Hand-over note after the visit to a specialist maker of laser machines who sells through dealers.

**What they want.** A sit-down laser welding desk for battery tabs and busbars. Moving mirrors trace the seam, and powered slides bring head and work together. About 120 a year, at a middle price. Buyers compare it with plainer desks, so every costly feature must earn its place.

**Work**
- Travel 500 mm across, 320 mm fore and aft, 320 mm in height, at 500, 500 and 250 mm/s.
- Seams up to 120 mm square without moving the slides.
- Later heads may weigh 18.5 kg. No head may drop when power fails.
- The table carries 100 kg. Existing fixtures use M6 holes at 50 mm pitch.
- The operator wants a live picture of the weld spot.

**Given equipment**
- Fibre laser, 1.5 kW at 1,080 nm: 19-inch case, 4 units high, 500 mm deep, 42 kg, drawing 4.4 kW. Its fibre runs in a 20 mm conduit and ends in a QBH plug.
- The customer's chiller, compressed air and shield gas.
- 230 V single phase, 6 kW at most.

**Place and people**
- It stands in the customer's laser room. The room's door switch must stop it, and it must drive the room's warning lamp (IEC 60825-1). Stop circuit to ISO 13849-1, category 3.
- Spatter and smoke must not reach the electrics or foul the lens.
- It rolls through a doorway 1,300 mm wide and 2,100 mm high with the screens off, and weighs at most 400 kg without the chiller.
- The operator sits, with 650 mm of width for the knees. Keyboard, mouse and small tools, 5 kg together, need a place within reach.
- Dealers must be able to change the laser on site without disturbing the head's alignment.

**The maker.** A sheet-metal and machining shop. It can pay for one inexpensive tool, but no moulds or casting patterns. Two fitters do all final assembly.

The designer's answer:

## What the welds ask of the machine

The slides position and the mirrors weld, so the slides stand still while the laser fires. The hard cases are the 18.5 kg head far forward, a full-force stop, and a power cut with the head high.

Estimated moving masses with that head are 27 kg on Z, 53 kg on Y and 68 kg on X.

## Where to put the motion

| Choice | Option | At the brief's limits | Result |
|---|---|---|---|
| Motion | Table moves in X and Y | 140 kg moves instead of 68; a 1,050 mm table sweeps 1,550 mm | rejected |
| | Bridge over the table | A fourth slide, and rails where hands and busbars come in | rejected |
| | Three slides stacked at the back | No rails where hands and busbars come in; the head overhangs | chosen |
| Lens | 160 mm | 60 mm off centre needs 10.7° of mirror; the mirrors give 10° | rejected |
| | 330 mm | Spot 1.3 times as wide, 0.59 of the power density | rejected |
| | 254 mm | 6.8° of mirror | chosen |
| Fibre | In the energy chains | The small chain bends at about 47 mm | rejected |
| | Own way over a mast | 92 mm at the saddle | chosen |

## One slide module, used three times

Each axis is an aluminium channel 160 mm wide with two size 15 rails, four blocks and a 16 mm ball screw. The carriage's wings leave through side slots under a fixed cover. One extruded section serves all three bodies, about 225 m a year, and its die is the one tool we buy. Rails and motor block sit on one milled level. The ball nut has 0.25 mm of float all round and centres on the screw before its flange is tightened.

A 400 W, 1.27 N m, 3,000 rpm servomotor drives each screw. Thrust is 2π × 1.27 × 0.9 / lead.

| Axis | Lead | Speed | Needed | Rated thrust |
|---|---|---|---|---|
| X | 10 mm | 500 mm/s | 68 kg × 7 m/s² = 476 N | 700 N |
| Y | 10 mm | 500 mm/s | 53 × 7 = 371 N | 700 N |
| Z | 5 mm | 250 mm/s | 27 × (9.81 + 7) = 454 N | 1,400 N |

Friction and spinning parts come on top; for the length of a ramp the motors can give three times their rated thrust. Z's motor has a 1.3 N m spring brake; the heaviest head asks 265 N × 0.005 / 2π = 0.21 N m.

X's blocks carry the worst load. With Y fully forward and Z up, the moving mass is centred about 0.32 m ahead of X's line and 0.45 m above its rails. A stop at the X motor's full 2,100 N would tip it with about 940 N m and twist it with 680 N m. With the blocks 82 mm apart along each rail, that is 1,620 / (2 × 0.082) = 9.9 kN a block. The standing weight, 216 N m across rails 86 mm apart, brings it to about 11.3 kN, against a rating of 11.4 kN. That would leave no margin, and Y may stop at the same moment.

So the drives of X and Y are limited to 1,050 N with every head, still over twice the 476 N of X's ramp. X's stop then puts 5.0 kN on a block. Y's, 0.61 m above the rails, adds 1,050 × 0.61 / (2 × 0.086) = 3.7 kN and a side push of 0.3 kN, and the weight 1.4 kN: 10.4 kN in all. Z's stop isn't in that sum, though the stop button halts all three slides at once and Z's drive may still give 4,200 N. Z's brake closes at the same time and adds to it. Their share must be worked out, that drive limited and the brake timed to suit. The column's foot and the desk are still reckoned with Y's full 2,100 N.

## The column's foot

Y's 2,100 N peak at the arm's top position, 456 mm above the foot, gives 960 N m. Four M8 screws in the 25 mm column alone would tip about its front face on a 12.5 mm lever: 19 kN each, more than the roughly 16 kN an M8 clamps with. Two gussets behind the column put four more M8 at 53 and 87 mm. The worst screw then sees 3.9 kN.

## Light, cooling and a clean lens

The fibre enters from above through a 60 mm collimator. A dichroic mirror turns the beam into the scanner, and a camera behind it looks along the same path. Both mirrors sit in dowelled cartridges, changed whole. There are no tilt screws; field calibration takes up the remaining error. A water way in the scanner block cools the galvanometers and their driver.

An air knife blows an 80 mm wide sheet under the lens. A gas knife below it aims shield gas at the focus, at 40° to the table.

## The desk

Rails and posts are 50 × 50 × 3 mm tube. Under Y's 2,100 N the four corner posts alone sway 0.15 mm. Twelve table pads and a front bearer are faced to one level after welding.

The 15 mm table has 300 blind M6 holes, drilled 11 mm deep, so it closes the cabinet against spatter. With 100 kg in one spot, a 300 mm strip over the 470 mm span sags about 0.4 mm; it is static, and Z's focus setting takes it up. The front edge overhangs the middle pads by about 300 mm; there the same load would press the table down onto the fascia, 1 mm below it. So the bearer, a steel bar of 50 × 34 mm, runs under it between the top side rails, 4 mm above the drawer's tray. With the load on the very edge it takes 981 × 297 / 242 = 1,204 N. Even if its ends could turn freely, it would sag 1,204 × 946³ / (48 × 210,000 × 163,800) = 0.62 mm; the edge, further out, goes down 0.76 mm, and 0.05 mm more as the table bends.

The laser stands in the middle, on a shelf and rack posts. The knee recess in front of it is 205 mm deep; the laser's handles begin 57 mm behind the recess wall. A shallow drawer under the table's edge holds the keyboard.

## Pieces, materials and processes

| Pieces | Material | Process and what it asks |
|---|---|---|
| Frame | S235 tube, bar and plate | sawn or laser-cut, welded; spare stock on the table pads and bearer |
| Shell, legs, fascia | DC01, 2 mm | laser-cut, bent where needed, welded; inner radius one thickness |
| Doors, drawer, most trays | DC01, 1.5 to 3 mm | laser-cut, most of them bent |
| Backplate | S235, 5 mm | laser-cut, tapped, zinc plated |
| Slide bodies | 6063-T6 | extruded, base faced, top milled in one set-up, ends drilled |
| Slide covers | 5052-H32, 1.5 mm | laser-cut, bent |
| Table | 6061-T6 | routed, tapped |
| Carriages, column, arm, scanner block | 6061-T6 | milled; no tooling at 120 a year |
| Bearing retainers | S355, 8 mm | laser-cut, drilled |
| Mast | S235 tube, DC01 saddle | welded |
| Knife rods | stainless 304 | bent once |
| Pivot post; screen pole | 11SMnPb30; 6061-T6 | turned |

Bought: laser, optics, galvanometers, rails, screws, motors, drives, chains, castors and screens.

## Fibre, cables and stopping

Three energy chains in series carry cables, water, air and gas. The fibre rises through a guide beside the Y slide and over the mast. A loop of 1,350 mm behind the cabinet feeds all three travels.

The stop button, key switch and room door open both channels of a safety relay. It opens the laser's interlock, stops the drives and releases the brake to close. After 0.2 s it removes the drives' torque and drops two contactors in series. Its third pair to the room lights the warning lamp.

## Building and servicing

1. Weld the frame and shell, face the pads and bearer, coat.
2. Fit castors, feet, the backplate wired at the bench, the laser and the drawer, then the doors and panels, which come off again for wiring.
3. Screw down the table. Build X, Y and Z in turn, each set square and dowelled.
4. Fit arm, mast and head; the scanner block is leak-tested before its optics go in. Then come chains, screens, and last the cables, hoses and fibre.
5. Test for leaks and earth, then calibrate the field.

Once its fibre, hoses and leads are free, the laser leaves forwards through the knee recess after six panel screws and four ear screws. The side doors lift off after two quarter-turn locks each.

## Check against the brief

- **Travel and speed:** met, 500 / 320 / 320 mm at 500 / 500 / 250 mm/s.
- **120 mm square seam:** met. Its corner lies 85 mm out, in a field of 95 mm radius.
- **18.5 kg head, no drop:** brake ample by the sum above, to be tested. X's blocks see 10.4 of their 11.4 kN when X and Y stop together at their limit. That they also bear Z's stop on top isn't shown; it is to be reckoned first, then all three stops tested together.
- **100 kg table, M6 grid:** met. By the sums above the table sags 0.4 mm between the pads and 0.8 mm at the front edge. That clears the fascia only if welding leaves the 1 mm gap open, so the gap is to be gauged and the fascia's top dressed where it is less. The lens reaches about 110 mm ahead of the middle pads, between them and the bearer; the load is to be tested there.
- **Live picture:** camera and a screen of its own are fitted. The picture is to be tested in the room's light, because the head has a plug and dimmer for a ring lamp but no lamp.
- **Doorway:** met with the guard off and X run to the right, 1,147 mm over locks and screen bracket, or about 1,230 mm with the swing arm left on and turned back; 1,897 mm high; the doorway is 1,300 by 2,100 mm. The fibre's free loop is to be checked with the head raised.
- **Mass:** 348 kg estimated as drawn, 13 of them the bearer; open until the guard, filters and nozzle are counted in.
- **Power:** met before the extractor is added, about 4.9 kW while welding (4.4 plus 0.45 for controls), as the slides stand still while the laser fires.
- **Knee width:** met, 736 mm for the 650 asked.
- **Stowage:** met; the drawer slides are rated 15 kg, for 5 kg of contents and the drawer itself.
- **Chiller, air and gas:** two water circuits and a valve each for air and gas are drawn at the back; the flows and pressures they need are to be worked out.
- **Laser change:** to be tested. The collimator stays screwed in place, but the new laser's plug may shift the spot, so field and crosshair are checked afterwards. The fibre is drawn out and relaid.
- **Category 3, door switch and lamp:** designed in, to be tested.
- **Spatter and smoke:** spatter from above is kept out by the closed table. Smoke is missed: the side doors' vents and the two fans have no filters. They must get fine ones, with the fans blowing inward so that the gap under the table draws in no smoke, and a suction nozzle must take the smoke off at the weld; the cabinet's cooling is to be worked out again, and the extractor has 1.1 kW left. Lens protection is to be tested. The slides' side slots are open to dust and smoke, with optical limit sensors behind them; brush strips must close them.
- **Tooling:** met, one extrusion die.
- **Assembly by two fitters:** to be tested on the first machines.
- **Price:** not costed; parts and hours must be added up before release.

Weak spots, all open; the buyer has yet to be asked whether the last four will do:
- The fibre's 92 mm bend needs its supplier's agreement; without it the saddle must grow to the bend he allows, as a broken fibre can start a fire.
- The recess is shallow for long sitting.
- The Y motor reaches 310 mm behind the cabinet and the fibre loop further, so the desk cannot stand against a wall.
- The X chain swings out past the left side.
- The X travel is centred 80 mm left of the table's middle.

The Y motor and X chain can strike people beside the desk, and the open front and sides let hands under the slides and into the beam. So guarding is missed. A removable guard with interlocked doors must enclose the slides' whole sweep; its panels, doors and door switches are to be worked out. Together with the filters and nozzle it must fit in the 52 kg left, or 38 kg with the 18.5 kg head, and it may limit long busbars.

I have yet to draw the guard, filters, nozzle, brush strips and any larger saddle into the model that follows. I won't release it before the first four are in, Z's stop and the price are reckoned and the fibre's bend is agreed.

design.py (build123d, millimetres) builds the pieces and their assembly, and ends with product, the parts list, where each made piece names the folder of its shop programs. Its other words: bodies: what moves as one, the first standing still; joins: how the copies of a body hold; joints: a tree, each at 0 in the pose drawn; loops: pins that close a linkage; couples: gears, screws, belts and cables; cables: drawn only; order: each copy with the way it comes from, and how far; show: about six seconds of the product at work; carries: the load of its use; yearly: how many are made in a year; spec: the ratings, loads, sizes and flows of such a product; drives: what moves each axis; tools: tool points with their payload; tolerances: datums, sizes and fits that matter, by piece. Part 1 of 5:

FILE: design.py
"""Galvo laser welding workstation: a desk cabinet, three stacked ball-screw slides and a two-mirror scan head.

Sizes are as the operator sees them: x to the right from the middle, y back from the toes of the legs, z up from the floor.
A slide has x along its screw from the free end, and z up from its base. The head has its origin on the lens axis, under the scanner.
"""

import math
from contextlib import contextmanager

from build123d import *


LEFT, RIGHT, FRONT, BACK, DOWN, UP = (-1, 0, 0), (1, 0, 0), (0, -1, 0), (0, 1, 0), (0, 0, -1), (0, 0, 1)
SIDES = (-1, 1)
CUT = Mode.SUBTRACT

# Fasteners: ISO 261 threads (coarse, but M24 x 1 is fine), ISO 273 medium clearance, ISO 4762 and ISO 7380 heads, ISO 2338 dowels
PITCH = {3: 0.5, 4: 0.7, 5: 0.8, 6: 1, 8: 1.25, 16: 2, 24: 1}
CLEAR = {3: 3.4, 4: 4.5, 5: 5.5, 6: 6.6, 8: 9}
COUNTERBORE = {4: 8, 5: 10, 6: 11, 8: 15}
CAP_HEAD = {3: (5.5, 2.5), 4: (7, 3), 5: (8.5, 4), 6: (10, 5), 8: (13, 6)}
BUTTON_HEAD = {3: (5.7, 1.65, 2), 4: (7.6, 2.2, 2.5), 5: (9.5, 2.75, 3)}
DOWEL, DOWEL_L, DOWEL_TIGHT, DOWEL_SLIP, SET_SCREW_L = 6, 20, 5.98, 6.03, 6
WELD_NUT, WELD_NUT_HOLE, WELD_NUT_PILOT = {3: (7.5, 3), 4: (9, 3.5)}, {3: 4.6, 4: 6.1}, 0.6  # behind thin sheet
RIVET_NUT_D, RIVET_NUT_BODY, RIVET_NUT_NECK, RIVET_NUT_HOLE = 5, 6.9, 5.6, 7  # in the rack posts
RIVET_NUT_HEAD, RIVET_NUT_HT, RIVET_NUT_L, RIVET_NUT_TL = 10, 1, 13, 5.5
WELD_STUD_M, WELD_STUD_PITCH, WELD_STUD_L, WELD_STUD_FLANGE, WELD_STUD_H = 5, PITCH[5], 10, 12, 1  # the flange seats the whole earth lug
LEAD_IN, LUG_T = 0.5, 3.5  # LUG_T: the fixing lugs of bought units

# Cabinet
WIDTH, DEPTH, BASE_Z, TABLE_Z, TABLE_T = 1050, 985, 130, 780, 15
SHEET, THIN, THICK, HEAVY = 2, 1.5, 3, 4
HALF, INSIDE, SHELL_TOP = WIDTH / 2, WIDTH / 2 - SHEET, TABLE_Z - TABLE_T - 1
SLOPE = 16
RAKE = math.tan(math.radians(SLOPE))
LEG_W, HEEL_Y, TOE_Z, KNEE_Z, NECK_Z, THROAT_Z, FASCIA_Z = 157, 32, 168, 242, 563, 595, 648
NECK_Y = (NECK_Z - KNEE_Z) * RAKE
BEVEL_W, BEVEL_D = 30, 10
RECESS_X, RECESS_Y = HALF - LEG_W, 205
LEG_LINE = [(HEEL_Y, BASE_Z), (0, TOE_Z), (0, KNEE_Z), (NECK_Y, NECK_Z), (NECK_Y, THROAT_Z), (BEVEL_D, FASCIA_Z)]
PANEL_W, PANEL_H, PANEL_Z = 686, 500, 388
PANEL_SCREWS = [(s * (PANEL_W / 2 - 11), PANEL_Z + z) for s in SIDES for z in (-220, 0, 220)]
GRID_PITCH, GRID_COUNT, GRID_Y = 50, (20, 15), 435
GRID_M, GRID_THREAD, GRID_DRILLED = 6, 9, 11  # blind, so that the table closes the cabinet against spatter, water and the beam

# Frame
TUBE, TUBE_WALL, TUBE_R = 50, 3, 4.5
RAIL_X, LOW_Z, PAD, PAD_T = INSIDE - TUBE / 2, BASE_Z + SHEET + TUBE / 2, 32, 12
HIGH_Z = TABLE_Z - TABLE_T - PAD_T - TUBE / 2
FRAME_BACK, LOW_FRONT, HIGH_FRONT = DEPTH - SHEET, 37, 63
CROSS_Y = (330, 800, FRAME_BACK - TUBE / 2)
POST_Y = (235, CROSS_Y[2])
LOW_RAIL_L, HIGH_RAIL_L, CROSS_RAIL_L, POST_L = FRAME_BACK - LOW_FRONT, FRAME_BACK - HIGH_FRONT, 2 * RAIL_X - TUBE, HIGH_Z - LOW_Z - TUBE
POST_Z = (LOW_Z + HIGH_Z) / 2
BEARER_Y, BEARER_W, BEARER_H = 88, 50, 34  # under the table's front edge, over the drawer
PADS = [(s * RAIL_X, y) for s in SIDES for y in (POST_Y[0], 600, POST_Y[1])] + [(s * 150, y) for y in CROSS_Y for s in SIDES]
RACK_X, RACK_HOLES, RACK_ROWS = 248, 465, 101.6  # IEC 60297 19-inch rack, 4 units
RACK_POSTS = [(-RACK_X, CROSS_Y[0]), (RACK_X, CROSS_Y[0]), (-RACK_X, CROSS_Y[1])]
LASER_W, LASER_D, LASER_H = 440, 500, 177
LASER_Y, LASER_Z = CROSS_Y[0] - TUBE / 2 - RIVET_NUT_HT, LOW_Z + TUBE / 2 + THICK + LASER_H / 2

# Castors and feet
UNDER_PADS = {"Castor pad": (95, 110), "Foot pad": (50, 50)}  # let into the floor and welded to the rails
CASTOR_X, CASTOR_Y, CASTOR_HOLES, CASTOR_TRAIL, WHEEL_D = 465, (235, 765), (60, 80), 30, 80
CASTOR_H = BASE_Z + SHEET - PAD_T
FOOT_X, FOOT_Y, FOOT_Z, FOOT_D = 488, (85, 935), 45, 80
FOOT_H, FOOT_PAD_T = 133, 20  # 18 of thread stay in the pad once the feet carry the machine
FOOT_PAD_Z = BASE_Z + SHEET - FOOT_PAD_T

# Side doors
DOOR_D, DOOR_BACK, DOOR_LOW, DOOR_HIGH = 14, 915, 166, 726
DOOR_LINE = [(DOOR_BACK, DOOR_LOW), (DOOR_BACK, DOOR_HIGH), (208, DOOR_HIGH), (183, 708), (49, 240), (49, 192), (75, DOOR_LOW)]
VENT_ROWS, VENT_COUNT, VENT_PITCH, VENT_Y, VENT_L, VENT_W, VENT_LEAN = (241, 284), 40, 16, 490, 40, 5, 32
LOCK_Y, LOCK_Z, LOCK_D, LOCK_FLATS, LOCK_CAM = (372, 792), 655, 19, 16, 35
SILL_Z, SILL_H, SILL_RAMP, HOOK_L = 200, 6, 5, 440

# Drawer and buttons
DRAWER_W, DRAWER_H, DRAWER_UP = 630, 62, 62
PULL_W, PULL_H, PULL_CUP, PULL_SCREWS = 106, 42, (84, 32), 96
TRAY_W, TRAY_Z, TRAY_H, TRAY_BACK, DRAWER_TRAVEL = 590, 682, 45, 250, 150
RUNNER_L, RUNNER_T, RUNNER_Y, RUNNER_Z, RUNNER_HOLES = 220, 12, 40, 706, (40, 180)
BUTTONS_X, BUTTONS_Z, BUTTONS_W, BUTTONS_H, WELL_D, BUTTON_PITCH = 450, 415, 74, 286, 15, 50
BUTTON_HOLE = 22.3  # IEC 60947-5-1
BUTTON_Y = [(2 - k) * BUTTON_PITCH for k in range(5)]
BUTTON_SCREWS = [(s * (BUTTONS_W / 2 - 6), y * (BUTTONS_H / 2 - 6)) for s in SIDES for y in (-1, 0, 1)]

# Back of the cabinet and backplate
HATCH_W, HATCH_H, HATCH_Z, FAN_X, FAN_HOLES = 560, 250, 490, 130, 105
HATCH_SCREWS = [(x * (HATCH_W / 2 - 10), HATCH_Z + s * (HATCH_H / 2 - 10)) for x in (-1, 0, 1) for s in SIDES]
LOOM_AT, LOOM_HOLE, GROMMET_HOLE = (-90, 662), (30, 60), 40  # the fibre's plug passes before its slit grommet goes in
FIBRE_AT, X_LEADS_AT, SWITCH_AT = (150, 300), (320, 668), (400, 600)
MAINS_AT, CHILLER_AT, INTERLOCK_AT, MAINS_GLAND, CORD_D = (400, 240), (340, 240), (280, 240), 25, 16  # H07RN-F 3G6 in an M25 gland
MANIFOLD_AT, WATER_PORTS, VALVES_AT = (-70, 260), (-60, -20, 20, 60), [(-330, 260), (-400, 260)]
VALVE_SCREWS = [(0, 0, s * 20) for s in SIDES]
PLATE_Y, PLATE_W, PLATE_H, PLATE_ROWS, BACKPLATE_T = 580, 580, 460, 420, 5
PLATE_X = -RACK_X - TUBE / 2 - RIVET_NUT_HT - BACKPLATE_T
DRIVES_AT, SUPPLIES_AT, BOARD_AT, FILTER_AT, DIN_AT = [(-240, 100), (-175, 100), (-110, 100)], [(130, 100), (235, 100)], (0, 110), (235, -120), (-35, -120)
DRIVE_HOLES, SUPPLY_HOLES, FILTER_HOLES, COMPUTER_HOLES, COMPUTER_UP, DIN_L = 172, 172, 132, (340, 120), 90, 450
BOARD_W, BOARD_H, BOARD_T, BOARD_HOLES, STANDOFF_H, STANDOFF_STUD = 120, 80, 1.6, (110, 70), 10, 4.5
BOARD_PLUGS = {"24 V": (-38, -32), "stop loop": (-19, -32), "brake": (0, -32), "air": (19, -32), "gas": (38, -32),
               "X sensors": (-36, 33), "Y sensors": (-14, 33), "Z sensors": (8, 33), "flow": (30, 33), "motion card": (52, 0)}
DRIVE_PLUGS, EARTH_AT, TABLE_EARTH = {"motor": -60, "mains": -30, "safety": 0, "encoder": 30, "control": 60}, (-180, -200), (-400, 560)
EARTH_STUDS, RING_LUG_END, RING_LUG_T, TOOTHED_T, TAB_H = [(440, 420), (-440, 420)], (17, 0, 3), 1, 0.6, 10
DOOR_TAB, HATCH_TAB, PANEL_TAB = (820, 400), (235, 410), (290, 300)
FLOOR_TABS = {"Left door": (-400, 720), "Right door": (400, 720), "Rear door": (260, 850), "Recess panel": (330, 270)}
DIN_UNITS = {"Screen supply": ([140], 40, 100, 4), "Circuit breaker": ([90], 36, 72, 2), "Drive breaker": ([56], 18, 72, 2), "Contactor": ([12, -37], 45, 90, 4),
             "Safety relay": ([-88], 45, 112, 6), "Terminal row": ([-175], 120, 56, 12)}  # places, width, height, poles

# Slides
X_LENGTH, YZ_LENGTH, BODY_W, BODY_H, COVER_W, COVER_Z, SKIRT = 760, 580, 160, 50, 134, 75, 12
END_T, BLOCK_L, CARRIAGE_L, WING_Z = 15, 75, 145, 77
FLOOR_Z, WALL_T, GUTTER_W, GUTTER_Z, SEAT_Z, SHOULDER_Z, BODY_STOCK = 16, 7, 62, 8, 15, 18, 0.5
GUIDE_Y, GUIDE_W, GUIDE_H, GUIDE_PITCH, RUNNER_X, RUNNER_W, RUNNER_SQUARE = 43, 15, 28, 60, 41, 34, 26  # ISO 12090 size 15 rails
SCREW_Z, SCREW_D, NUT_D, NUT_CIRCLE, NUT_X = 40, 16, 28, 38, 44  # DIN 69051 nut
NUT_SEAT = 28.5  # the nut centres itself on its screw before its flange is clamped
FIXED_BEARING, FLOATING_BEARING, RETAINER_HOLES, RETAINER_T = (12, 28, 8), (10, 26, 8), 32, 8  # 7001 and 6000
FLOATING_JOURNAL, FLOAT_ROOM = 11, 1.5  # the screw's free end, and the room behind it and its bearing
BLOCK_FACE = 0.4 - BLOCK_L  # the fixed bearings stand proud of it, so that their retainer clamps them
MOTOR_W, MOTOR_PILOT, MOTOR_CIRCLE, MOTOR_SHAFT, MOTOR_FLANGE, MOTOR_L, BRAKE_MOTOR_L = 60, 50, 70, 14, 7, 100, 128  # 60 mm servo flange
BUFFER_D, BUFFER_H, BUFFER_SINK, KEEL_Z = 16, 20, 12, 11  # a pair takes a run at full speed, 11.5 J, in 4.5 of its 8 mm
NEAR_BUFFERS, FAR_BUFFERS = [(s * 12, 19) for s in SIDES], [(s * 48, 58) for s in SIDES]  # the near pair lies low, by the end plate's screws
END_SCREWS, BRACE_SCREWS, WING_PLUGS = [(s * 58, 9) for s in SIDES], [(s * 48, 58) for s in SIDES], [(s * 6, 66) for s in SIDES]
END_DOWELS, DOWEL_DEPTH = [(s * 42, SEAT_Z / 2) for s in SIDES], DOWEL_L / 2 + 1
NEAR_END, FAR_END = 100, 160
SLOW_ZONE = 30  # from a slow-down sensor to the end of the travel
MOUNT_Y, COVER_SCREW_Y, COVER_SCREW_X, BLOCK_SCREW_Y = 66, 35, 7.5, 56
SENSOR_Y, FLAG_Y, FLAG_Z, FLAG_HOLES, SENSOR_HOLES = 66.75, 66, 47, 12, 19
WING_SCREWS = [(x * 58, y * 74) for x in SIDES for y in SIDES]
WING_DOWELS = [(20, s * 74) for s in SIDES]
X_MOUNTS, Y_MOUNTS, Z_MOUNTS = (60, 215, 370, 525, 660), (237, 287, 337), (60, 215, 370, 480)
X_START, X_LINE, Y_START, Z_START = -425, 902, 615, 1037
X_POSE, Y_POSE, Z_POSE = 392, 280, 273
COLUMN_X = X_START + X_POSE
SADDLE_T, SADDLE_D, PLATE_T = 12, 170, 20
Y_BASE = TABLE_Z + WING_Z + SADDLE_T

# Column and mast
COLUMN_W, COLUMN_T, COLUMN_Y, COLUMN_Z = 150, 25, 865, Y_BASE + WING_Z + PLATE_T
COLUMN_H = Z_START + YZ_LENGTH - COLUMN_Z
COLUMN_SCREWS, COLUMN_DOWELS = (-62, -34, 34, 62), (-48, 48)
GUSSET_X, GUSSET_LEVELS = 43, (44, 130, 220, 310)
GUSSET_T, GUSSET_D, GUSSET_H, GUSSET_TIP, GUSSET_FEET = 20, 75, 330, 22, (28, 62)  # two ribs behind the column
MAST_D, MAST_WALL, MAST_CLAMPS, CLAMP_H, CLAMP_GRIP = 32, 2, (200, 590), 20, 15
BOW_Z, BOW_R, BOW_H, BOW_W, BOW_ANGLE = 1773, 80, 44, 42, 56
BOW_BED, BOW_FLAT, BOW_LIP, BOW_LIP_R = 46, 3, 45, 16  # the floor's ends are rolled away from the fibre
EYE_Y, EYE_OUT, EYE_DROP, EYE_HOLES = 1110, 34, 8, 40  # the fibre's guide on the Y slide
EYE_SLIT = 16  # its bush goes over the fibre's conduit from the side
MAST_Y, MAST_L = COLUMN_Y + COLUMN_T + MAST_D / 2, BOW_Z + math.sqrt(BOW_R**2 - MAST_D**2 / 4) - COLUMN_Z

# Energy chains: pitch and height of a link
LARGE_CHAIN, SMALL_CHAIN, CHAIN_W, CHAIN_BEND, CHAIN_SAG = (50, 35), (36, 26), 56, 45, 14
CHAIN_OFFSET, CHAIN_HOLES, CHAIN_TAIL, BRACKET_HOLES = 115, 24, 27, 24
X_CHAIN_X, X_CHAIN_Y, X_TRAY_Z, X_TRAY, X_TRAY_SCREWS = -222, 1020, 760, (-470, -170), (-440, -320, -200)
Y_CHAIN_FIXED, Y_CHAIN_MOVING, Z_CHAIN_FIXED, Z_CHAIN_MOVING = 908, 845, 1084, 1335
Y_TRAY_SCREWS = [(-150, -60), (-150, 60), (-100, 72)]
Z_TRAY, Z_TRAY_SCREWS = (1040, 1572), (1115, 1205, 1310, 1500)
CLIP_X, CLIP_Y, CLIP_LEVELS = COLUMN_X - CHAIN_OFFSET - 10.5, COLUMN_Y + 17, (1110, 1210, 1310)

# Head
HEAD_AT = (COLUMN_X - 5, 398, 1247)
SCAN_LEFT, SCAN_RIGHT, SCAN_FRONT, SCAN_BACK, SCAN_H, ADAPTER_T = -52, 44, -59, 50, 93, 8
BEAM_X, BEAM_Z, BEAM_D, COLLIMATOR_Y, CAMERA_Y = -22, 25, 18, 89, 162
OPTIC_FRONT, OPTIC_BACK, OPTIC_RIGHT, OPTIC_H = SCAN_BACK + ADAPTER_T, 192, 16, 65
ARM_W, ARM_FLOOR, ARM_BACK = 114, 10, COLUMN_Y - WING_Z - PLATE_T - HEAD_AT[1]
ARM_SCREWS, ARM_DOWELS = [(s * 42, z) for s in SIDES for z in (4, 52)], [(s * 20, 28) for s in SIDES]
GALVO_D, GALVO_L, GALVO_REACH, MIRROR_SWING, APERTURE, MIRROR_W = 28, 28, 22, 10, 14, 25
GALVO_FLANGE, GALVO_FLANGE_T, GALVO_HOLES, GALVO_PIN, PIN_D, PIN_SLIP = (46, 31, 15), 3, 38, (16, 8.5), 3, 3.02
GALVO_SEAT = GALVO_REACH + GALVO_L
LENS_D, LENS_THREAD, RING_H, LENS_H, RING_CIRCLE = 88, 79, 14, 30, 68  # M79 x 1 scan lens thread
HOLDER_D, HOLDER_W, HOLDER_T, HOLDER_L, HOLDER_HOLES = 32, 42, 4, 11, 32
FOLD_L, FOLD_W, FOLD_T, COLLIMATOR_PILOT = 38, 26, 3, 25
COOLANT_X, COOLANT_Y, COOLANT_Z, FITTING_H = (-26, 24), 42, 55, 18
LEAD_CLAMP_AT, LEAD_CLAMP_HOLES = (-2, 31), 20
LID_SCREWS = [(x, y) for x in (SCAN_LEFT + 5, SCAN_RIGHT - 5) for y in (SCAN_FRONT + 5, SCAN_BACK - 16)]
FACE_SCREWS = [(x, z) for x in (SCAN_LEFT + 20, SCAN_RIGHT - 20) for z in (10, 56)]
SCANNER_SCREWS = [(-42, 80), (-3, 80), (36, 80), (36, 12)]
ADAPTER_SCREWS = [(BEAM_X + s * 22, BEAM_Z + t * 17) for s in SIDES for t in SIDES]
ADAPTER_DOWELS, ADAPTER_DOWEL_DEPTH = [(-43, BEAM_Z), (8, BEAM_Z)], (DOWEL_L - ADAPTER_T) / 2 + 1
OPTIC_SCREWS = [(BEAM_X + s * 22, y) for s in SIDES for y in (122, 185)]
DRIVER_AT, DRIVER_HOLES, SOCKET_AT, SOCKET_HOLES, COLLIMATOR_HOLES = (19, -9), 60, (-4, 26), 47, 36
SOCKET_CUT, SOCKET_FLANGE, POST_H, PLUG_EAR = (42.5, 12), 1, 5, 12  # IEC 60807 D-sub 25
DIMMER_AT, DIMMER_HOLES = (264, 39), 80
ROD_D, ROD_X, ROD_Y, ROD_SPAN, ROD_LEAN, ROD_TOP, ROD_KNEE, ROD_R, ROD_L = 10, SCAN_LEFT - 9, 8, 120, 15, 2, -19, 16, 216
HANGER_X, HANGER_SINK, HANGER_SCREWS = ROD_X - ROD_D / 2 - SET_SCREW_L, 7, (84, 108)
KNIFE_L, KNIFE_W, KNIFE_H, LIP_L, KNIFE_SLIT = 175, 24, 22, 104, 0.3
AIR_KNIFE, GAS_KNIFE = (68, 12, 4), (203, 18, 10)  # down the rods, reach and thickness of the lip
GAS_MOUTH, GAS_SLOPE = (36, -3), 25  # with the rods' lean, the jet falls at 40 degrees onto the focus, 254 under the lens
LIP_SCREWS = [(-7, -25), (-7, 25), (4, -46), (4, 46)]

# Screens
PIVOT_AT, PIVOT_D, PIVOT_FLANGE, PIVOT_CIRCLE, HUB_D, HUB_H = (568, 117, 745), 20, 10, 44, 50, 25
BRACKET_W, BRACKET_H = 76, 54
SWING_L, SWING_T, SWING_ANGLE, SWING_RANGE = 242, 15, 56, (-70, 10)
STOP_R, STOP_D, STOP_L, STOP_TIGHT = 18, 8, 16, 7.98
POLE_D, POLE_L, POLE_SEAT, SCREEN_LEAD_AT = 25, 400, 4, (105, 623)
SCREEN_TURN, SCREEN_PLATE_W, SCREEN_PLATE_T, POLE_CLAMPS, VESA = -17, 112, 6, (170, 340), 75  # VESA 75
MONITOR, CAMERA_SCREEN = (416, 275, 58, 248), (190, 156, 35, 487)  # width, height, depth, centre above the pole's foot


# ---------------------------------------------------------------- Features


def square(w, h, z=0, at=(0, 0)):
    return [(at[0] + a * w / 2, at[1] + b * h / 2, z) for a in SIDES for b in SIDES]


def bolt_circle(d, z=0):
    return square(d / math.sqrt(2), d / math.sqrt(2), z)


def outline(corners):
    """A face through corners (x, y) or (x, y, radius)."""
    face = Face(Wire.make_polygon([c[:2] for c in corners]))
    for x, y, radius in (c for c in corners if len(c) > 2):
        face = face.fillet_2d(radius, [face.vertices().sort_by_distance((x, y, 0))[0]])
    return face


def prism(plane, corners, length, mode=Mode.ADD):
    extrude(plane * outline(corners), length, dir=plane.z_dir, mode=mode)


def frame_of(x0, x1, y0, y1, *radius):
    return [(x, y, *radius) for x, y in ((x0, y0), (x1, y0), (x1, y1), (x0, y1))]


def centred(w, h, *radius, at=(0, 0)):
    return frame_of(at[0] - w / 2, at[0] + w / 2, at[1] - h / 2, at[1] + h / 2, *radius)


def both_sides(half):
    """A whole outline from its right half."""
    return half + [(-x, *rest) for x, *rest in reversed(half)]


def block(x0, x1, y0, y1, z0, z1, mode=Mode.ADD):
    with Locations(((x0 + x1) / 2, (y0 + y1) / 2, (z0 + z1) / 2)):
        Box(abs(x1 - x0), abs(y1 - y0), abs(z1 - z0), mode=mode)


def bosses(points, way, d, length, mode=Mode.ADD):
    with Locations(*[Plane(p, z_dir=way) for p in points]):
        Cylinder(d / 2, length, align=(Align.CENTER, Align.CENTER, Align.MIN), mode=mode)


def holes(points, way, d, depth):
    bosses(points, way, d, depth, CUT)


def tapped(points, way, m, depth):
    """Blind threads, drilled three pitches deeper."""
    holes(points, way, m, depth)
    holes(points, way, m - PITCH[m], depth + 3 * PITCH[m])


def counterbored(points, way, m, sink, depth):
    holes(points, way, COUNTERBORE[m], sink)
    holes(points, way, CLEAR[m], depth)


def seat(point, way, d, depth):
    """A bore with a lead-in chamfer."""
    holes([point], way, d, depth)
    with Locations(Plane(point, z_dir=way)):
        Cone(d / 2 + LEAD_IN, d / 2, LEAD_IN, align=(Align.CENTER, Align.CENTER, Align.MIN), mode=CUT)


def turned(corners, mode=Mode.ADD):
    """Revolves (radius, z) corners about z."""
    revolve(Plane.XZ * outline(corners), Axis.Z, mode=mode)


def hexagon(across, z0, z1, mode=Mode.ADD):
    r = across / math.sqrt(3)
    prism(Plane.XY.offset(z0), [(r * math.cos(k * math.pi / 3), r * math.sin(k * math.pi / 3)) for k in range(6)], z1 - z0, mode)


def folded(line, t):
    """The section of a sheet that lies left of a line of corners, bent at an inner radius of one thickness."""
    points = [Vector(p) for p in line]
    ways = [(b - a).normalized() for a, b in zip(points, points[1:])]
    near, far = [], []
    for p, before, after in zip(points, ways[:1] + ways, ways + ways[-1:]):
        turn = before.cross(after).Z
        q = p + Vector(UP).cross(before + after) * (t / (1 + before.dot(after)))
        radii = ((), ()) if abs(turn) < 1e-9 else ((2 * t,), (t,)) if turn > 0 else ((t,), (2 * t,))
        near.append((p.X, p.Y, *radii[0]))
        far.append((q.X, q.Y, *radii[1]))
    return near + far[::-1]


def flange(a, b, angle, length, t, trim=(0, 0)):
    """Folds a flange up from the edge a to b of a sheet that lies on XY, left of that edge; trim shortens its tip at a and at b."""
    a, b = Vector(a), Vector(b)
    edge = Plane(a, x_dir=b - a, z_dir=UP)
    width, hinge = (b - a).length, Axis(a + Vector(0, 0, 2 * t), a - b)
    revolve(edge.location * (Plane.XZ * outline(frame_of(0, width, 0, t))), hinge, angle)
    leg = edge * outline([(0, 0), (trim[0], -length), (width - trim[1], -length), (width, 0)])
    add(Solid.extrude(leg, (0, 0, t)).rotate(hinge, angle))


def inset(corners, by):
    """An anticlockwise outline, moved inward."""
    points = [Vector(p) for p in corners]
    ways = [(b - a).normalized() for a, b in zip(points, points[1:] + points[:1])]
    return [tuple(p + Vector(UP).cross(u + v) * (by / (1 + u.dot(v))))[:2] for p, u, v in zip(points, ways[-1:] + ways, ways)]


def ring(bore, outside, width):
    with BuildPart() as part:
        turned(frame_of(bore / 2, outside / 2, 0, width))
    return part.part


def on_wall(points, y=0):
    return [(x, y, z) for x, z in points]


def on_floor(points, z=0):
    return [(x, y, z) for x, y in points]


def on_end(points, x=0):
    return [(x, y, z) for y, z in points]


# ---------------------------------------------------------------- Welded cabinet


def box_tube(length):
    with BuildPart() as part:
        with BuildSketch():
            RectangleRounded(TUBE, TUBE, TUBE_R)
            RectangleRounded(TUBE - 2 * TUBE_WALL, TUBE - 2 * TUBE_WALL, TUBE_R - TUBE_WALL, mode=CUT)
        extrude(amount=length / 2, both=True)
    return part.part


def make_bottom_rail():
    with BuildPart() as part:
        add(box_tube(LOW_RAIL_L))
        holes([(RAIL_X - FOOT_X, -TUBE / 2, s * (FOOT_Y[1] - FOOT_Y[0]) / 2) for s in SIDES], BACK, 19, TUBE_WALL)  # room for the feet's studs
    return part.part


def make_top_rail():
    return box_tube(HIGH_RAIL_L)


def make_cross_rail():
    return box_tube(CROSS_RAIL_L)


def make_post():
    return box_tube(POST_L)


def make_rack_post():
    with BuildPart() as part:
        add(box_tube(POST_L))
        holes([(s * (RACK_X - RACK_HOLES / 2), -TUBE / 2, LASER_Z - POST_Z + t * RACK_ROWS / 2) for s in SIDES for t in SIDES], BACK, RIVET_NUT_HOLE, TUBE_WALL)
        holes([(-TUBE / 2, 0, s * PLATE_ROWS / 2) for s in SIDES], RIGHT, RIVET_NUT_HOLE, TUBE_WALL)
    return part.part


def pad_blank(thickness):
    with BuildPart() as part:
        prism(Plane.XY, centred(PAD, PAD, 4), thickness)
        holes([(0, 0, 0)], UP, 8, thickness)
    return part.part


def make_table_pad():
    """As faced on the welded frame: the twelve pads are the machine's datum."""
    return pad_blank(PAD_T)


def make_table_bearer():
    """As faced with the table pads; its top is z = 0."""
    with BuildPart() as part:
        block(-CROSS_RAIL_L / 2, CROSS_RAIL_L / 2, -BEARER_W / 2, BEARER_W / 2, -BEARER_H, 0)
    return part.part


def make_castor_pad():
    with BuildPart() as part:
        prism(Plane.XY, centred(*UNDER_PADS["Castor pad"], 6), PAD_T)
        holes(square(*CASTOR_HOLES), UP, 8, PAD_T)
    return part.part


def make_foot_pad():
    with BuildPart() as part:
        prism(Plane.XY, centred(*UNDER_PADS["Foot pad"], 6), FOOT_PAD_T)
        holes([(0, 0, 0)], UP, 16, FOOT_PAD_T)
    return part.part


def make_floor_sheet():
    with BuildPart() as part:
        inner, toe = RECESS_X + SHEET, HEEL_Y + SHEET
        prism(Plane.XY, both_sides([(inner, RECESS_Y + SHEET), (inner, toe), (INSIDE, toe), (INSIDE, FRAME_BACK)]), SHEET)
        for (w, d), x, rows in zip(UNDER_PADS.values(), (CASTOR_X, FOOT_X), (CASTOR_Y, FOOT_Y)):
            for at in [(s * x, y) for s in SIDES for y in rows]:
                prism(Plane.XY, centred(w + 0.4, d + 0.4, 6, at=at), SHEET, CUT)
    return part.part


def make_left_side():
    with BuildPart() as part:
        brow, lintel = BEVEL_D + (SHELL_TOP - FASCIA_Z) * RAKE, LOCK_Z + LOCK_CAM - 8
        prism(Plane.YZ, LEG_LINE + [(brow, SHELL_TOP), (DEPTH, SHELL_TOP), (DEPTH, BASE_Z)], SHEET)
        prism(Plane.YZ, [(DOOR_BACK - 25, SILL_Z + SILL_H, 10), (DOOR_BACK - 25, lintel, 10), (210, lintel, 10), (76, SILL_Z + SILL_H, 10)], SHEET, CUT)
        notch = both_sides([(HOOK_L / 2 + 0.5, 0), (HOOK_L / 2 + 0.5 + SILL_RAMP, SILL_H)])
        prism(Plane.YZ.shift_origin((0, VENT_Y, SILL_Z)), notch, SHEET, CUT)  # its ramps lead the door's hook in
    return part.part


def make_right_side():
    with BuildPart() as part:
        add(make_left_side())
        holes([(0, *SCREEN_LEAD_AT)], RIGHT, GROMMET_HOLE, SHEET)
        outer, inner, low = BRACKET_W / 2 + 0.2, BRACKET_W / 2 - HEAVY - 0.2, -BRACKET_H - 0.2
        slot = both_sides([(inner, -HEAVY - 0.2, HEAVY), (inner, low), (outer, low), (outer, 0.2, 2 * HEAVY)])
        prism(Plane.YZ.shift_origin((0, *PIVOT_AT[1:])), slot, SHEET, CUT)  # the screen bracket reaches through to the top rail
    return part.part


def make_back_sheet():
    with BuildPart() as part:
        prism(Plane.XZ, frame_of(-INSIDE, INSIDE, BASE_Z, SHELL_TOP), SHEET)
        prism(Plane.XZ, centred(HATCH_W - 40, HATCH_H - 40, 10, at=(0, HATCH_Z)), SHEET, CUT)
        prism(Plane.XZ, centred(*LOOM_HOLE, 6, at=LOOM_AT), SHEET, CUT)
        holes(on_wall(HATCH_SCREWS), FRONT, WELD_NUT_HOLE[4], SHEET)
        holes(on_wall([FIBRE_AT, X_LEADS_AT]), FRONT, GROMMET_HOLE, SHEET)
        holes(on_wall([CHILLER_AT, INTERLOCK_AT, SWITCH_AT]), FRONT, BUTTON_HOLE, SHEET)
        holes(on_wall([MAINS_AT]), FRONT, MAINS_GLAND + 0.3, SHEET)
        holes(on_wall([(MANIFOLD_AT[0] + x, MANIFOLD_AT[1]) for x in WATER_PORTS] + VALVES_AT), FRONT, 18, SHEET)
        holes(on_wall([(x, z + up) for x, z in VALVES_AT + [MANIFOLD_AT] for *_, up in VALVE_SCREWS]), FRONT, CLEAR[4], SHEET)
    return part.part


def make_cheek():
    with BuildPart() as part:
        prism(Plane.YZ, LEG_LINE + [(RECESS_Y + SHEET, FASCIA_Z), (RECESS_Y + SHEET, BASE_Z)], SHEET)
    return part.part


def make_left_leg():
    with BuildPart() as part:
        line = [(BEVEL_D + 3, FASCIA_Z - SHEET)] + LEG_LINE[-2::-1]
        prism(Plane.YZ.offset(SHEET), folded(line, SHEET), LEG_W - 2 * SHEET)
    return part.part


LEG_FACE = Pos(BUTTONS_X - RECESS_X, (BUTTONS_Z - KNEE_Z) * RAKE, BUTTONS_Z) * Rot(90 - SLOPE, 0, 0)


def make_right_leg():
    with BuildPart() as part:
        add(make_left_leg())
        prism(Plane(LEG_FACE), centred(BUTTONS_W + 2 * SHEET, BUTTONS_H + 2 * SHEET, 2), -SHEET, CUT)
    return part.part


def make_button_well():
    with BuildPart() as part:
        floor = centred(BUTTONS_W, BUTTONS_H)
        prism(Plane.XY, floor, SHEET)
        for a, b in zip(floor, floor[1:] + floor[:1]):
            relief = (Vector(b) - Vector(a)).normalized()
            flange(Vector(a) + relief, Vector(b) - relief, 90, WELL_D - SHEET, SHEET)
        prism(Plane.XY, centred(48, BUTTONS_H - 30, 5), SHEET, CUT)
        holes(on_floor(BUTTON_SCREWS), UP, WELD_NUT_HOLE[3], SHEET)
    return part.part


def make_fascia():
    with BuildPart() as part:
        high, flat = (SHELL_TOP - FASCIA_Z) / math.cos(math.radians(SLOPE)), HALF - BEVEL_W
        angle = math.degrees(math.atan2(BEVEL_D, BEVEL_W))
        wing, skew = (BEVEL_W - SHEET) / math.cos(math.radians(angle)) - 2 * SHEET * BEVEL_D / BEVEL_W, BEVEL_D * RAKE
        prism(Plane.XY, frame_of(-flat, flat, 0, high), SHEET)
        flange((flat, 0), (flat, high), angle, wing, SHEET, (skew, -skew))
        flange((-flat, high), (-flat, 0), angle, wing, SHEET, (-skew, skew))
        prism(Plane.XY, centred(DRAWER_W + 3, DRAWER_H + 3, 2, at=(0, DRAWER_UP)), SHEET, CUT)
    return part.part


def make_soffit():
    with BuildPart() as part:
        nose = SHEET / math.cos(math.radians(SLOPE)) + SHEET * RAKE
        prism(Plane.XY, both_sides([(HALF - BEVEL_W, nose), (INSIDE, nose + BEVEL_D), (INSIDE, RECESS_Y + SHEET)]), SHEET)
    return part.part


def make_recess_wall():
    with BuildPart() as part:
        prism(Plane.XZ, frame_of(-RECESS_X, RECESS_X, BASE_Z, FASCIA_Z), SHEET)
        prism(Plane.XZ, centred(PANEL_W - 44, PANEL_H - 44, 10, at=(0, PANEL_Z)), SHEET, CUT)
        holes(on_wall(PANEL_SCREWS), FRONT, WELD_NUT_HOLE[4], SHEET)
    return part.part


def make_runner_bracket():
    with BuildPart() as part:
        high = RUNNER_Z - FASCIA_Z - SHEET
        prism(Plane.XZ.offset(-RUNNER_L / 2), folded([(0, high + 16), (0, 0), (25, 0)], SHEET), RUNNER_L)
        holes([(0, y - RUNNER_L / 2, high) for y in RUNNER_HOLES], RIGHT, CLEAR[4], SHEET)
    return part.part


def make_laser_shelf():
    with BuildPart() as part:
        prism(Plane.XY, frame_of(-LASER_W / 2, LASER_W / 2, 5, CROSS_Y[1] + 20 - LASER_Y, 5), THICK)
        prism(Plane.XY, centred(LASER_W - 120, LASER_D - 140, 20, at=(0, LASER_D / 2)), THICK, CUT)
    return part.part


def make_screen_bracket():
    with BuildPart() as part:
        root, tip, half = INSIDE - PIVOT_AT[0], 35, BRACKET_W / 2 - 2 * HEAVY
        prism(Plane.XY, frame_of(root, tip, -half, half), HEAVY)
        flange((root, -half), (tip, -half), 90, BRACKET_H - 2 * HEAVY, HEAVY, (0, 70))
        flange((tip, half), (root, half), 90, BRACKET_H - 2 * HEAVY, HEAVY, (70, 0))
        holes(bolt_circle(PIVOT_CIRCLE), UP, CLEAR[5], HEAVY)
    return part.part


# ---------------------------------------------------------------- Doors, panels, drawer and table


def side_door(hand):
    """A shallow pan, face down; x runs back along the cabinet for the left door and forward for the right."""
    with BuildPart() as part:
        face = inset([(hand * y, z) for y, z in DOOR_LINE][::hand], 2 * THIN)
        prism(Plane.XY, face, THIN)
        for a, b in zip(face, face[1:] + face[:1]):
            relief = (Vector(b) - Vector(a)).normalized() * 0.3
            flange(Vector(a) + relief, Vector(b) - relief, 90, DOOR_D - 2 * THIN, THIN)
        with BuildSketch():
            with Locations(*[(hand * VENT_Y, z) for z in VENT_ROWS]), GridLocations(VENT_PITCH, 0, VENT_COUNT, 1):
                SlotOverall(VENT_L, VENT_W, rotation=90 - hand * VENT_LEAN)
        extrude(amount=THIN, mode=CUT)
        for y in LOCK_Y:
            with BuildSketch(), Locations((hand * y, LOCK_Z)):
                Circle(LOCK_D / 2 + 0.1)
                Rectangle(LOCK_FLATS + 0.2, 2 * LOCK_D, mode=Mode.INTERSECT)
            extrude(amount=THIN, mode=CUT)
    return part.part


def make_left_door():
    return side_door(1)


def make_right_door():
    return side_door(-1)


def make_door_hook():  # hangs the door on the sill
    with BuildPart() as part:
        over = DOOR_D + SHEET + THIN
        prism(Plane.YZ.offset(-HOOK_L / 2), folded([(-11, over), (0, over), (0, THIN), (16, THIN)], THIN), HOOK_L)
    return part.part


def make_recess_panel():
    with BuildPart() as part:
        prism(Plane.XZ, centred(PANEL_W, PANEL_H, 4, at=(0, PANEL_Z)), SHEET)
        holes(on_wall(PANEL_SCREWS), FRONT, CLEAR[4] + 0.3, SHEET)
    return part.part


def make_rear_door():
    with BuildPart() as part:
        prism(Plane.XZ, centred(HATCH_W, HATCH_H, 4, at=(0, HATCH_Z)), SHEET)
        holes(on_wall(HATCH_SCREWS), FRONT, CLEAR[4] + 0.3, SHEET)
        for side in SIDES:
            holes([(x, 0, z) for x, z, _ in square(FAN_HOLES, FAN_HOLES, at=(side * FAN_X, HATCH_Z))], FRONT, CLEAR[4], SHEET)
            with BuildSketch(Plane.XZ):
                for up in range(-48, 49, 8):
                    with Locations((side * FAN_X, HATCH_Z + up)):
                        SlotOverall(2 * round(math.sqrt(57**2 - up**2)), 5)
            extrude(amount=SHEET, mode=CUT)
    return part.part


def make_button_plate():
    with BuildPart() as part:
        prism(Plane.XY, centred(BUTTONS_W, BUTTONS_H, 2), SHEET)
        holes([(0, y, 0) for y in BUTTON_Y], UP, BUTTON_HOLE, SHEET)
        holes(on_floor(BUTTON_SCREWS), UP, CLEAR[3] + 0.2, SHEET)
    return part.part


def make_drawer_front():
    with BuildPart() as part:
        prism(Plane.XY, centred(DRAWER_W, DRAWER_H, 2), -SHEET)
        prism(Plane.XY, centred(PULL_CUP[0] + 1, PULL_CUP[1] + 1, 2), -SHEET, CUT)
        holes([(s * PULL_SCREWS / 2, 0, 0) for s in SIDES], DOWN, WELD_NUT_HOLE[3], SHEET)
    return part.part


TRAY_FRONT = (TRAY_Z + THIN - FASCIA_Z) * RAKE + SHEET / math.cos(math.radians(SLOPE))


def make_drawer_tray():
    with BuildPart() as part:
        half, wall, front = TRAY_W / 2 - 2 * THIN, TRAY_H - 2 * THIN, TRAY_FRONT + 0.5
        prism(Plane.XY, frame_of(-half, half, TRAY_FRONT, TRAY_BACK), THIN)
        flange((half, front), (half, TRAY_BACK - 1), 90, wall, THIN, (wall * RAKE, 0))
        flange((-half, TRAY_BACK - 1), (-half, front), 90, wall, THIN, (0, wall * RAKE))
        flange((half - 1, TRAY_BACK), (1 - half, TRAY_BACK), 90, wall, THIN)
        holes([(-TRAY_W / 2, RUNNER_Y + y, RUNNER_Z - TRAY_Z) for y in RUNNER_HOLES], RIGHT, CLEAR[4], TRAY_W)
    return part.part


def pair(at, apart, z=0):
    return [(at[0], at[1] + s * apart / 2, z) for s in SIDES]


PLATE_SCREWS = [(PLATE_Y - y, s * PLATE_ROWS / 2) for y in CROSS_Y[:2] for s in SIDES]
DIN_SCREWS = [(DIN_AT[0] + s * (DIN_L / 2 - 10), DIN_AT[1]) for s in SIDES]


def make_backplate():
    with BuildPart() as part:
        prism(Plane.XY, centred(PLATE_W, PLATE_H, 5), -BACKPLATE_T)
        holes(on_floor(PLATE_SCREWS), DOWN, 6.5, BACKPLATE_T)
        units = [p for at in DRIVES_AT for p in pair(at, DRIVE_HOLES)] + [p for at in SUPPLIES_AT for p in pair(at, SUPPLY_HOLES)]
        holes(units + pair(FILTER_AT, FILTER_HOLES) + on_floor(DIN_SCREWS) + square(*COMPUTER_HOLES, at=(0, COMPUTER_UP)), DOWN, 4, BACKPLATE_T)
        holes(square(*BOARD_HOLES, at=BOARD_AT), DOWN, 3, BACKPLATE_T)
        holes(on_floor([EARTH_AT]), DOWN, 5, BACKPLATE_T)
    return part.part


def make_io_board():
    with BuildPart() as part:
        prism(Plane.XY, centred(BOARD_W, BOARD_H), BOARD_T)
        holes(square(*BOARD_HOLES), UP, 3.2, BOARD_T)
    return part.part


X_TRAY_SCREW_Z = TABLE_Z - 6


def make_table():
    with BuildPart() as part:
        front = (SHELL_TOP - FASCIA_Z) * RAKE
        prism(Plane.XY, both_sides([(HALF - BEVEL_W, front), (HALF, front + BEVEL_D, 3), (HALF, DEPTH, 3)]), -TABLE_T)
        holes(on_floor(PADS), DOWN, 16, 8.5)
        holes(on_floor(PADS), DOWN, 10, TABLE_T)
        holes([(X_START + x, X_LINE + s * MOUNT_Y, 0) for x in X_MOUNTS for s in SIDES], DOWN, 6, TABLE_T)
        holes([(X_START + x, X_LINE + y, 0) for x, y in body_dowels(X_MOUNTS)], DOWN, DOWEL_TIGHT, DOWEL_DEPTH)
        tapped([(x, DEPTH, X_TRAY_SCREW_Z - TABLE_Z) for x in X_TRAY_SCREWS], FRONT, 4, 9)
        tapped(on_floor([TABLE_EARTH], -TABLE_T), UP, 5, 8)  # for the earth lug, on a spot left bare
        grid = [place.position + (0, GRID_Y) for place in GridLocations(GRID_PITCH, GRID_PITCH, *GRID_COUNT)]
        holes(grid, DOWN, GRID_M, GRID_THREAD)
        holes(grid, DOWN, GRID_M - PITCH[GRID_M], GRID_DRILLED)
    return part.part


# ---------------------------------------------------------------- Slides: the three share all their made pieces but bodies and covers


def guide_length(length):
    return length - END_T - BLOCK_L - 10


def guide_holes(length):
    """Along the rail, from its middle."""
    count = int((guide_length(length) - 20) // GUIDE_PITCH) + 1
    return [(k - (count - 1) / 2) * GUIDE_PITCH for k in range(count)]


def guide_middle(length):
    return (END_T + length - BLOCK_L) / 2


def sensor_places(length):
    """A limit at each end, and a slow-down sensor ahead of it; the near one is also home."""
    return NEAR_END - 12, NEAR_END + SLOW_ZONE, length - FAR_END - SLOW_ZONE, length - FAR_END + 12


def body_dowels(mounts):
    """Reamed through a slide and what carries it, once the axis is set square."""
    return [(mounts[0] + 25, -MOUNT_Y), (mounts[-1] - 25, MOUNT_Y)]


BLOCK_SCREWS = [(x, s * BLOCK_SCREW_Y) for x in (-55, -20) for s in SIDES]
BLOCK_DOWELS = [(-BLOCK_L / 2, s * BLOCK_SCREW_Y) for s in SIDES]
RUNNERS = [(x * RUNNER_X, y * GUIDE_Y) for x in (1, -1) for y in SIDES]
RUNNER_TOP, ROOF_Z = SEAT_Z + GUIDE_H, COVER_Z - THIN


def round_screw(points, x):
    """A hole pattern stood round the ball screw."""
    return [(x, a, SCREW_Z + b) for a, b, _ in points]


RAIL_EDGE = GUIDE_Y - GUIDE_W / 2
BODY_SECTION = both_sides([(BODY_W / 2, -BODY_STOCK, 1), (BODY_W / 2, BODY_H, 2), (BODY_W / 2 - WALL_T, BODY_H, 1), (BODY_W / 2 - WALL_T, FLOOR_Z, 0.5),
                           (RAIL_EDGE + BODY_STOCK, FLOOR_Z, 0.5), (RAIL_EDGE + BODY_STOCK, SHOULDER_Z, 0.4), (GUTTER_W / 2, SHOULDER_Z, 1), (GUTTER_W / 2, GUTTER_Z, 1)])
EYE_SCREWS = [(s * EYE_HOLES / 2, FLOOR_Z / 2) for s in SIDES]


def slide_body(length, mounts):
    with BuildPart() as part:
        prism(Plane.YZ.offset(END_T), BODY_SECTION, length - END_T)
        block(0, length, -BODY_W, BODY_W, -BODY_STOCK, 0, CUT)  # the base is faced first
        pad, outer, wide = length - BLOCK_L - 7, RAIL_EDGE + GUIDE_W + 1, COVER_W / 2 - 2
        seats = [(0, RAIL_EDGE), (pad, RAIL_EDGE), (pad, 0), (length, 0), (length, wide), (pad, wide, 6.5), (pad, outer), (0, outer)]
        for side in SIDES:  # rails and motor block sit on one milled level; each rail lies against its inner shoulder
            prism(Plane.XY.offset(SEAT_Z), [(x, side * y, *radius) for x, y, *radius in seats], SHOULDER_Z - SEAT_Z, CUT)
        holes([(guide_middle(length) + x, s * GUIDE_Y, 0) for x in guide_holes(length) for s in SIDES], UP, 4, SEAT_Z)
        counterbored([(x, s * MOUNT_Y, FLOOR_Z) for x in mounts for s in SIDES], DOWN, 6, 6.5, FLOOR_Z)
        holes(on_floor(body_dowels(mounts)), UP, DOWEL_SLIP, FLOOR_Z)
        holes([(length + x, y, 0) for x, y in BLOCK_SCREWS], UP, 6, FLOOR_Z)
        holes([(length + x, y, 0) for x, y in BLOCK_DOWELS], UP, DOWEL_TIGHT, FLOOR_Z)
        tapped([(x + s * SENSOR_HOLES / 2, SENSOR_Y, FLOOR_Z) for x in sensor_places(length) for s in SIDES], DOWN, 3, 6)
        tapped(on_end(END_SCREWS, END_T), RIGHT, 6, 13)
        holes(on_end(END_DOWELS, END_T), RIGHT, DOWEL_TIGHT, DOWEL_DEPTH)
    return part.part


def make_x_slide_body():
    return slide_body(X_LENGTH, X_MOUNTS)


def make_y_slide_body():
    with BuildPart() as part:
        add(slide_body(YZ_LENGTH, Y_MOUNTS))
        tapped([(EYE_Y - Y_START + x, -BODY_W / 2, z) for x, z in EYE_SCREWS], BACK, 4, 8)
    return part.part


def make_z_slide_body():
    return slide_body(YZ_LENGTH, Z_MOUNTS)


def cover_screws(length):
    return [(x, s * COVER_SCREW_Y, COVER_Z) for x in (COVER_SCREW_X, length - COVER_SCREW_X) for s in SIDES]


def slide_cover(length):
    with BuildPart() as part:
        prism(Plane.YZ, folded(both_sides([(COVER_W / 2, COVER_Z - SKIRT), (COVER_W / 2, COVER_Z)]), THIN), length)
        holes(cover_screws(length), DOWN, CLEAR[4] + 0.3, THIN)
    return part.part


def make_long_cover():
    return slide_cover(X_LENGTH)


def make_short_cover():
    return slide_cover(YZ_LENGTH)


def make_end_plate():
    with BuildPart() as part:
        neck = COVER_W / 2 - THIN - 0.5
        prism(Plane.YZ, both_sides([(BODY_W / 2, 0.5, 1), (BODY_W / 2, BODY_H, 2), (neck, BODY_H, 5.5), (neck, ROOF_Z, 2)]), END_T)
        seat((END_T, 0, SCREW_Z), LEFT, FLOATING_BEARING[1], FLOATING_BEARING[2] + FLOAT_ROOM)  # room for the screw to grow
        holes([(END_T, 0, SCREW_Z)], LEFT, 20, FLOATING_JOURNAL + FLOAT_ROOM)
        counterbored(on_end(END_SCREWS), RIGHT, 6, 6.5, END_T)
        holes(on_end(END_DOWELS, END_T), LEFT, DOWEL_SLIP, DOWEL_DEPTH)
        tapped(on_end(NEAR_BUFFERS, END_T), LEFT, 4, 9)
        holes(on_end(BRACE_SCREWS), RIGHT, 4, END_T)  # for the shipping brace, whose screws stay in as plugs
        tapped([(COVER_SCREW_X, s * COVER_SCREW_Y, ROOF_Z) for s in SIDES], DOWN, 4, 8)
    return part.part


def make_motor_block():  # under the cover
    """Holds the fixed bearings and the motor in one line of bores; x = 0 is the motor's face."""
    with BuildPart() as part:
        keel, half = GUTTER_W / 2 - 1.5, COVER_W / 2 - 2 * THIN - 0.5
        prism(Plane.YZ, both_sides([(keel, GUTTER_Z + 1), (keel, SEAT_Z), (half, SEAT_Z), (half, ROOF_Z)]), BLOCK_FACE)
        seat((BLOCK_FACE, 0, SCREW_Z), RIGHT, FIXED_BEARING[1], 2 * FIXED_BEARING[2] - BLOCK_L - BLOCK_FACE)
        holes([(0, 0, SCREW_Z)], LEFT, 24, BLOCK_L)
        holes([(0, 0, SCREW_Z)], LEFT, 40, BLOCK_L - 2 * FIXED_BEARING[2] - 3)
        seat((0, 0, SCREW_Z), LEFT, MOTOR_PILOT, 4)
        prism(Plane.XY.offset(SCREW_Z), frame_of(-54, -12, -18, 18, 6), ROOF_Z, CUT)  # window for the locknut and the coupling
        tapped(round_screw(bolt_circle(MOTOR_CIRCLE), 0), LEFT, 5, 11)
        tapped(round_screw(square(RETAINER_HOLES, RETAINER_HOLES), BLOCK_FACE) + on_end(FAR_BUFFERS, BLOCK_FACE), RIGHT, 4, 9)
        counterbored(on_floor(BLOCK_SCREWS, ROOF_Z), DOWN, 6, ROOF_Z - SEAT_Z - 20, ROOF_Z)
        holes(on_floor(BLOCK_DOWELS, ROOF_Z), DOWN, COUNTERBORE[6], ROOF_Z - SEAT_Z - 20)
        holes(on_floor(BLOCK_DOWELS, ROOF_Z), DOWN, DOWEL_SLIP, ROOF_Z)
        tapped([(-COVER_SCREW_X, s * COVER_SCREW_Y, ROOF_Z) for s in SIDES], DOWN, 4, 8)
    return part.part


def make_bearing_retainer():
    with BuildPart() as part:
        prism(Plane.XY, centred(44, 44, 5), RETAINER_T)
        holes([(0, 0, 0)], UP, 23, RETAINER_T)
        holes(square(RETAINER_HOLES, RETAINER_HOLES), UP, CLEAR[4], RETAINER_T)
    return part.part

def make_carriage():
    """Its wings pass out between the body's walls and the cover's skirts."""
    with BuildPart() as part:
        end, deck, wing, gap = CARRIAGE_L / 2, ROOF_Z - 2.5, COVER_W / 2 + 1, COVER_Z - SKIRT - 1
        half = [(FLAG_Y, RUNNER_TOP), (FLAG_Y, BODY_H + 1), (BODY_W / 2, BODY_H + 1), (BODY_W / 2, WING_Z),
                (wing, WING_Z), (wing, gap), (wing - 7, gap), (wing - 7, deck)]
        prism(Plane.YZ.offset(-end), both_sides(half), CARRIAGE_L)
        block(BUFFER_SINK - end, NUT_X, RUNNER_W / 2 - GUIDE_Y, GUIDE_Y - RUNNER_W / 2 - 1, KEEL_Z, RUNNER_TOP)  # the keel: one rail's blocks lie against it
        prism(Plane.XY, frame_of(NUT_X, end + 10, -24.5, 24.5), WING_Z, CUT)
        holes(on_end(FAR_BUFFERS, end), LEFT, BUFFER_D + 4, BUFFER_SINK)
        seat((NUT_X, 0, SCREW_Z), LEFT, NUT_SEAT, 49)
        holes([(-end, 0, SCREW_Z)], RIGHT, 20, CARRIAGE_L)
        tapped(round_screw(bolt_circle(NUT_CIRCLE), NUT_X), LEFT, 5, 12)
        counterbored([p for at in RUNNERS for p in square(RUNNER_SQUARE, RUNNER_SQUARE, deck, at)], DOWN, 4, deck - RUNNER_TOP - 16, deck - RUNNER_TOP)
        holes(on_floor(WING_SCREWS, WING_Z), DOWN, 6, WING_Z - BODY_H)
        holes(on_floor(WING_DOWELS, WING_Z), DOWN, DOWEL_TIGHT, WING_Z - BODY_H)
        tapped([(s * FLAG_HOLES / 2, FLAG_Y, FLAG_Z) for s in SIDES], FRONT, 3, 6)
        tapped(on_wall(WING_PLUGS, -BODY_W / 2), BACK, 3, 7)  # the shipping brace's other end
    return part.part


def make_sensor_flag():
    with BuildPart() as part:
        prism(Plane.XZ, frame_of(-11, 11, -23, 3.8, 1), -THIN)
        holes([(s * FLAG_HOLES / 2, 0, 0) for s in SIDES], BACK, CLEAR[3], THIN)
    return part.part


# ---------------------------------------------------------------- Saddle, column, mast and chain trays


def chain_holes(x, y, z, across):
    return [tuple(Vector(x, y, z) + Vector(across) * (s * CHAIN_HOLES / 2)) for s in SIDES]


Y_CHAIN_SCREWS = chain_holes(-CHAIN_OFFSET, Y_CHAIN_FIXED + CHAIN_TAIL - X_LINE, 0, RIGHT)


def make_saddle():
    with BuildPart() as part:
        prism(Plane.XY, frame_of(-158, BODY_W / 2, -SADDLE_D / 2, SADDLE_D / 2, 3), SADDLE_T)
        counterbored(on_floor(WING_SCREWS, SADDLE_T), DOWN, 6, 6.5, SADDLE_T)
        holes(on_floor(WING_DOWELS), UP, DOWEL_SLIP, SADDLE_T)
        holes([(s * MOUNT_Y, Y_START + y - X_LINE, 0) for y in Y_MOUNTS for s in SIDES], UP, 6, SADDLE_T)
        holes([(-y, Y_START + x - X_LINE, 0) for x, y in body_dowels(Y_MOUNTS)], UP, DOWEL_TIGHT, SADDLE_T)
        holes(on_floor(Y_TRAY_SCREWS) + Y_CHAIN_SCREWS, UP, 4, SADDLE_T)
        block(-160, -CARRIAGE_L / 2, -SADDLE_D, SADDLE_D, 0, 1.5, CUT)  # passes over the cover's screws
    return part.part


def carriage_plate(bracket_x):
    prism(Plane.XY, centred(CARRIAGE_L, BODY_W, 2), PLATE_T)
    holes(on_floor(WING_SCREWS), UP, CLEAR[6], PLATE_T)
    holes(on_floor(WING_DOWELS), UP, DOWEL_SLIP, PLATE_T)
    tapped([(bracket_x + s * BRACKET_HOLES / 2, BODY_W / 2, PLATE_T / 2 + 2) for s in SIDES], FRONT, 4, 9)


Y_BRACKET_X = Y_CHAIN_MOVING + CHAIN_TAIL - Y_START - Y_POSE
Z_BRACKET_X = Z_CHAIN_MOVING - CHAIN_TAIL - Z_START - Z_POSE
COLUMN_LINE = COLUMN_Y + COLUMN_T / 2 - Y_START - Y_POSE
FOOT_SCREWS = [(COLUMN_LINE, y) for y in COLUMN_SCREWS] + [(COLUMN_LINE + COLUMN_T / 2 + x, s * GUSSET_X) for x in GUSSET_FEET for s in SIDES]
GUSSET_SCREWS = [(s * GUSSET_X, z) for s in SIDES for z in GUSSET_LEVELS]
ARM_LEVEL = HEAD_AT[2] - Z_START - Z_POSE


def make_column_foot():
    with BuildPart() as part:
        carriage_plate(Y_BRACKET_X)
        counterbored(on_floor(FOOT_SCREWS), UP, 8, 9, PLATE_T)
        holes([(COLUMN_LINE, y, 0) for y in COLUMN_DOWELS], UP, DOWEL_TIGHT, PLATE_T)
    return part.part


def make_arm_plate():
    with BuildPart() as part:
        carriage_plate(Z_BRACKET_X)
        counterbored([(ARM_LEVEL + z, x, 0) for x, z in ARM_SCREWS], UP, 8, 9, PLATE_T)
        holes([(ARM_LEVEL + z, x, 0) for x, z in ARM_DOWELS], UP, DOWEL_TIGHT, PLATE_T)
    return part.part


def clamp_holes(d):
    return [s * (d / 2 + 7) for s in SIDES]
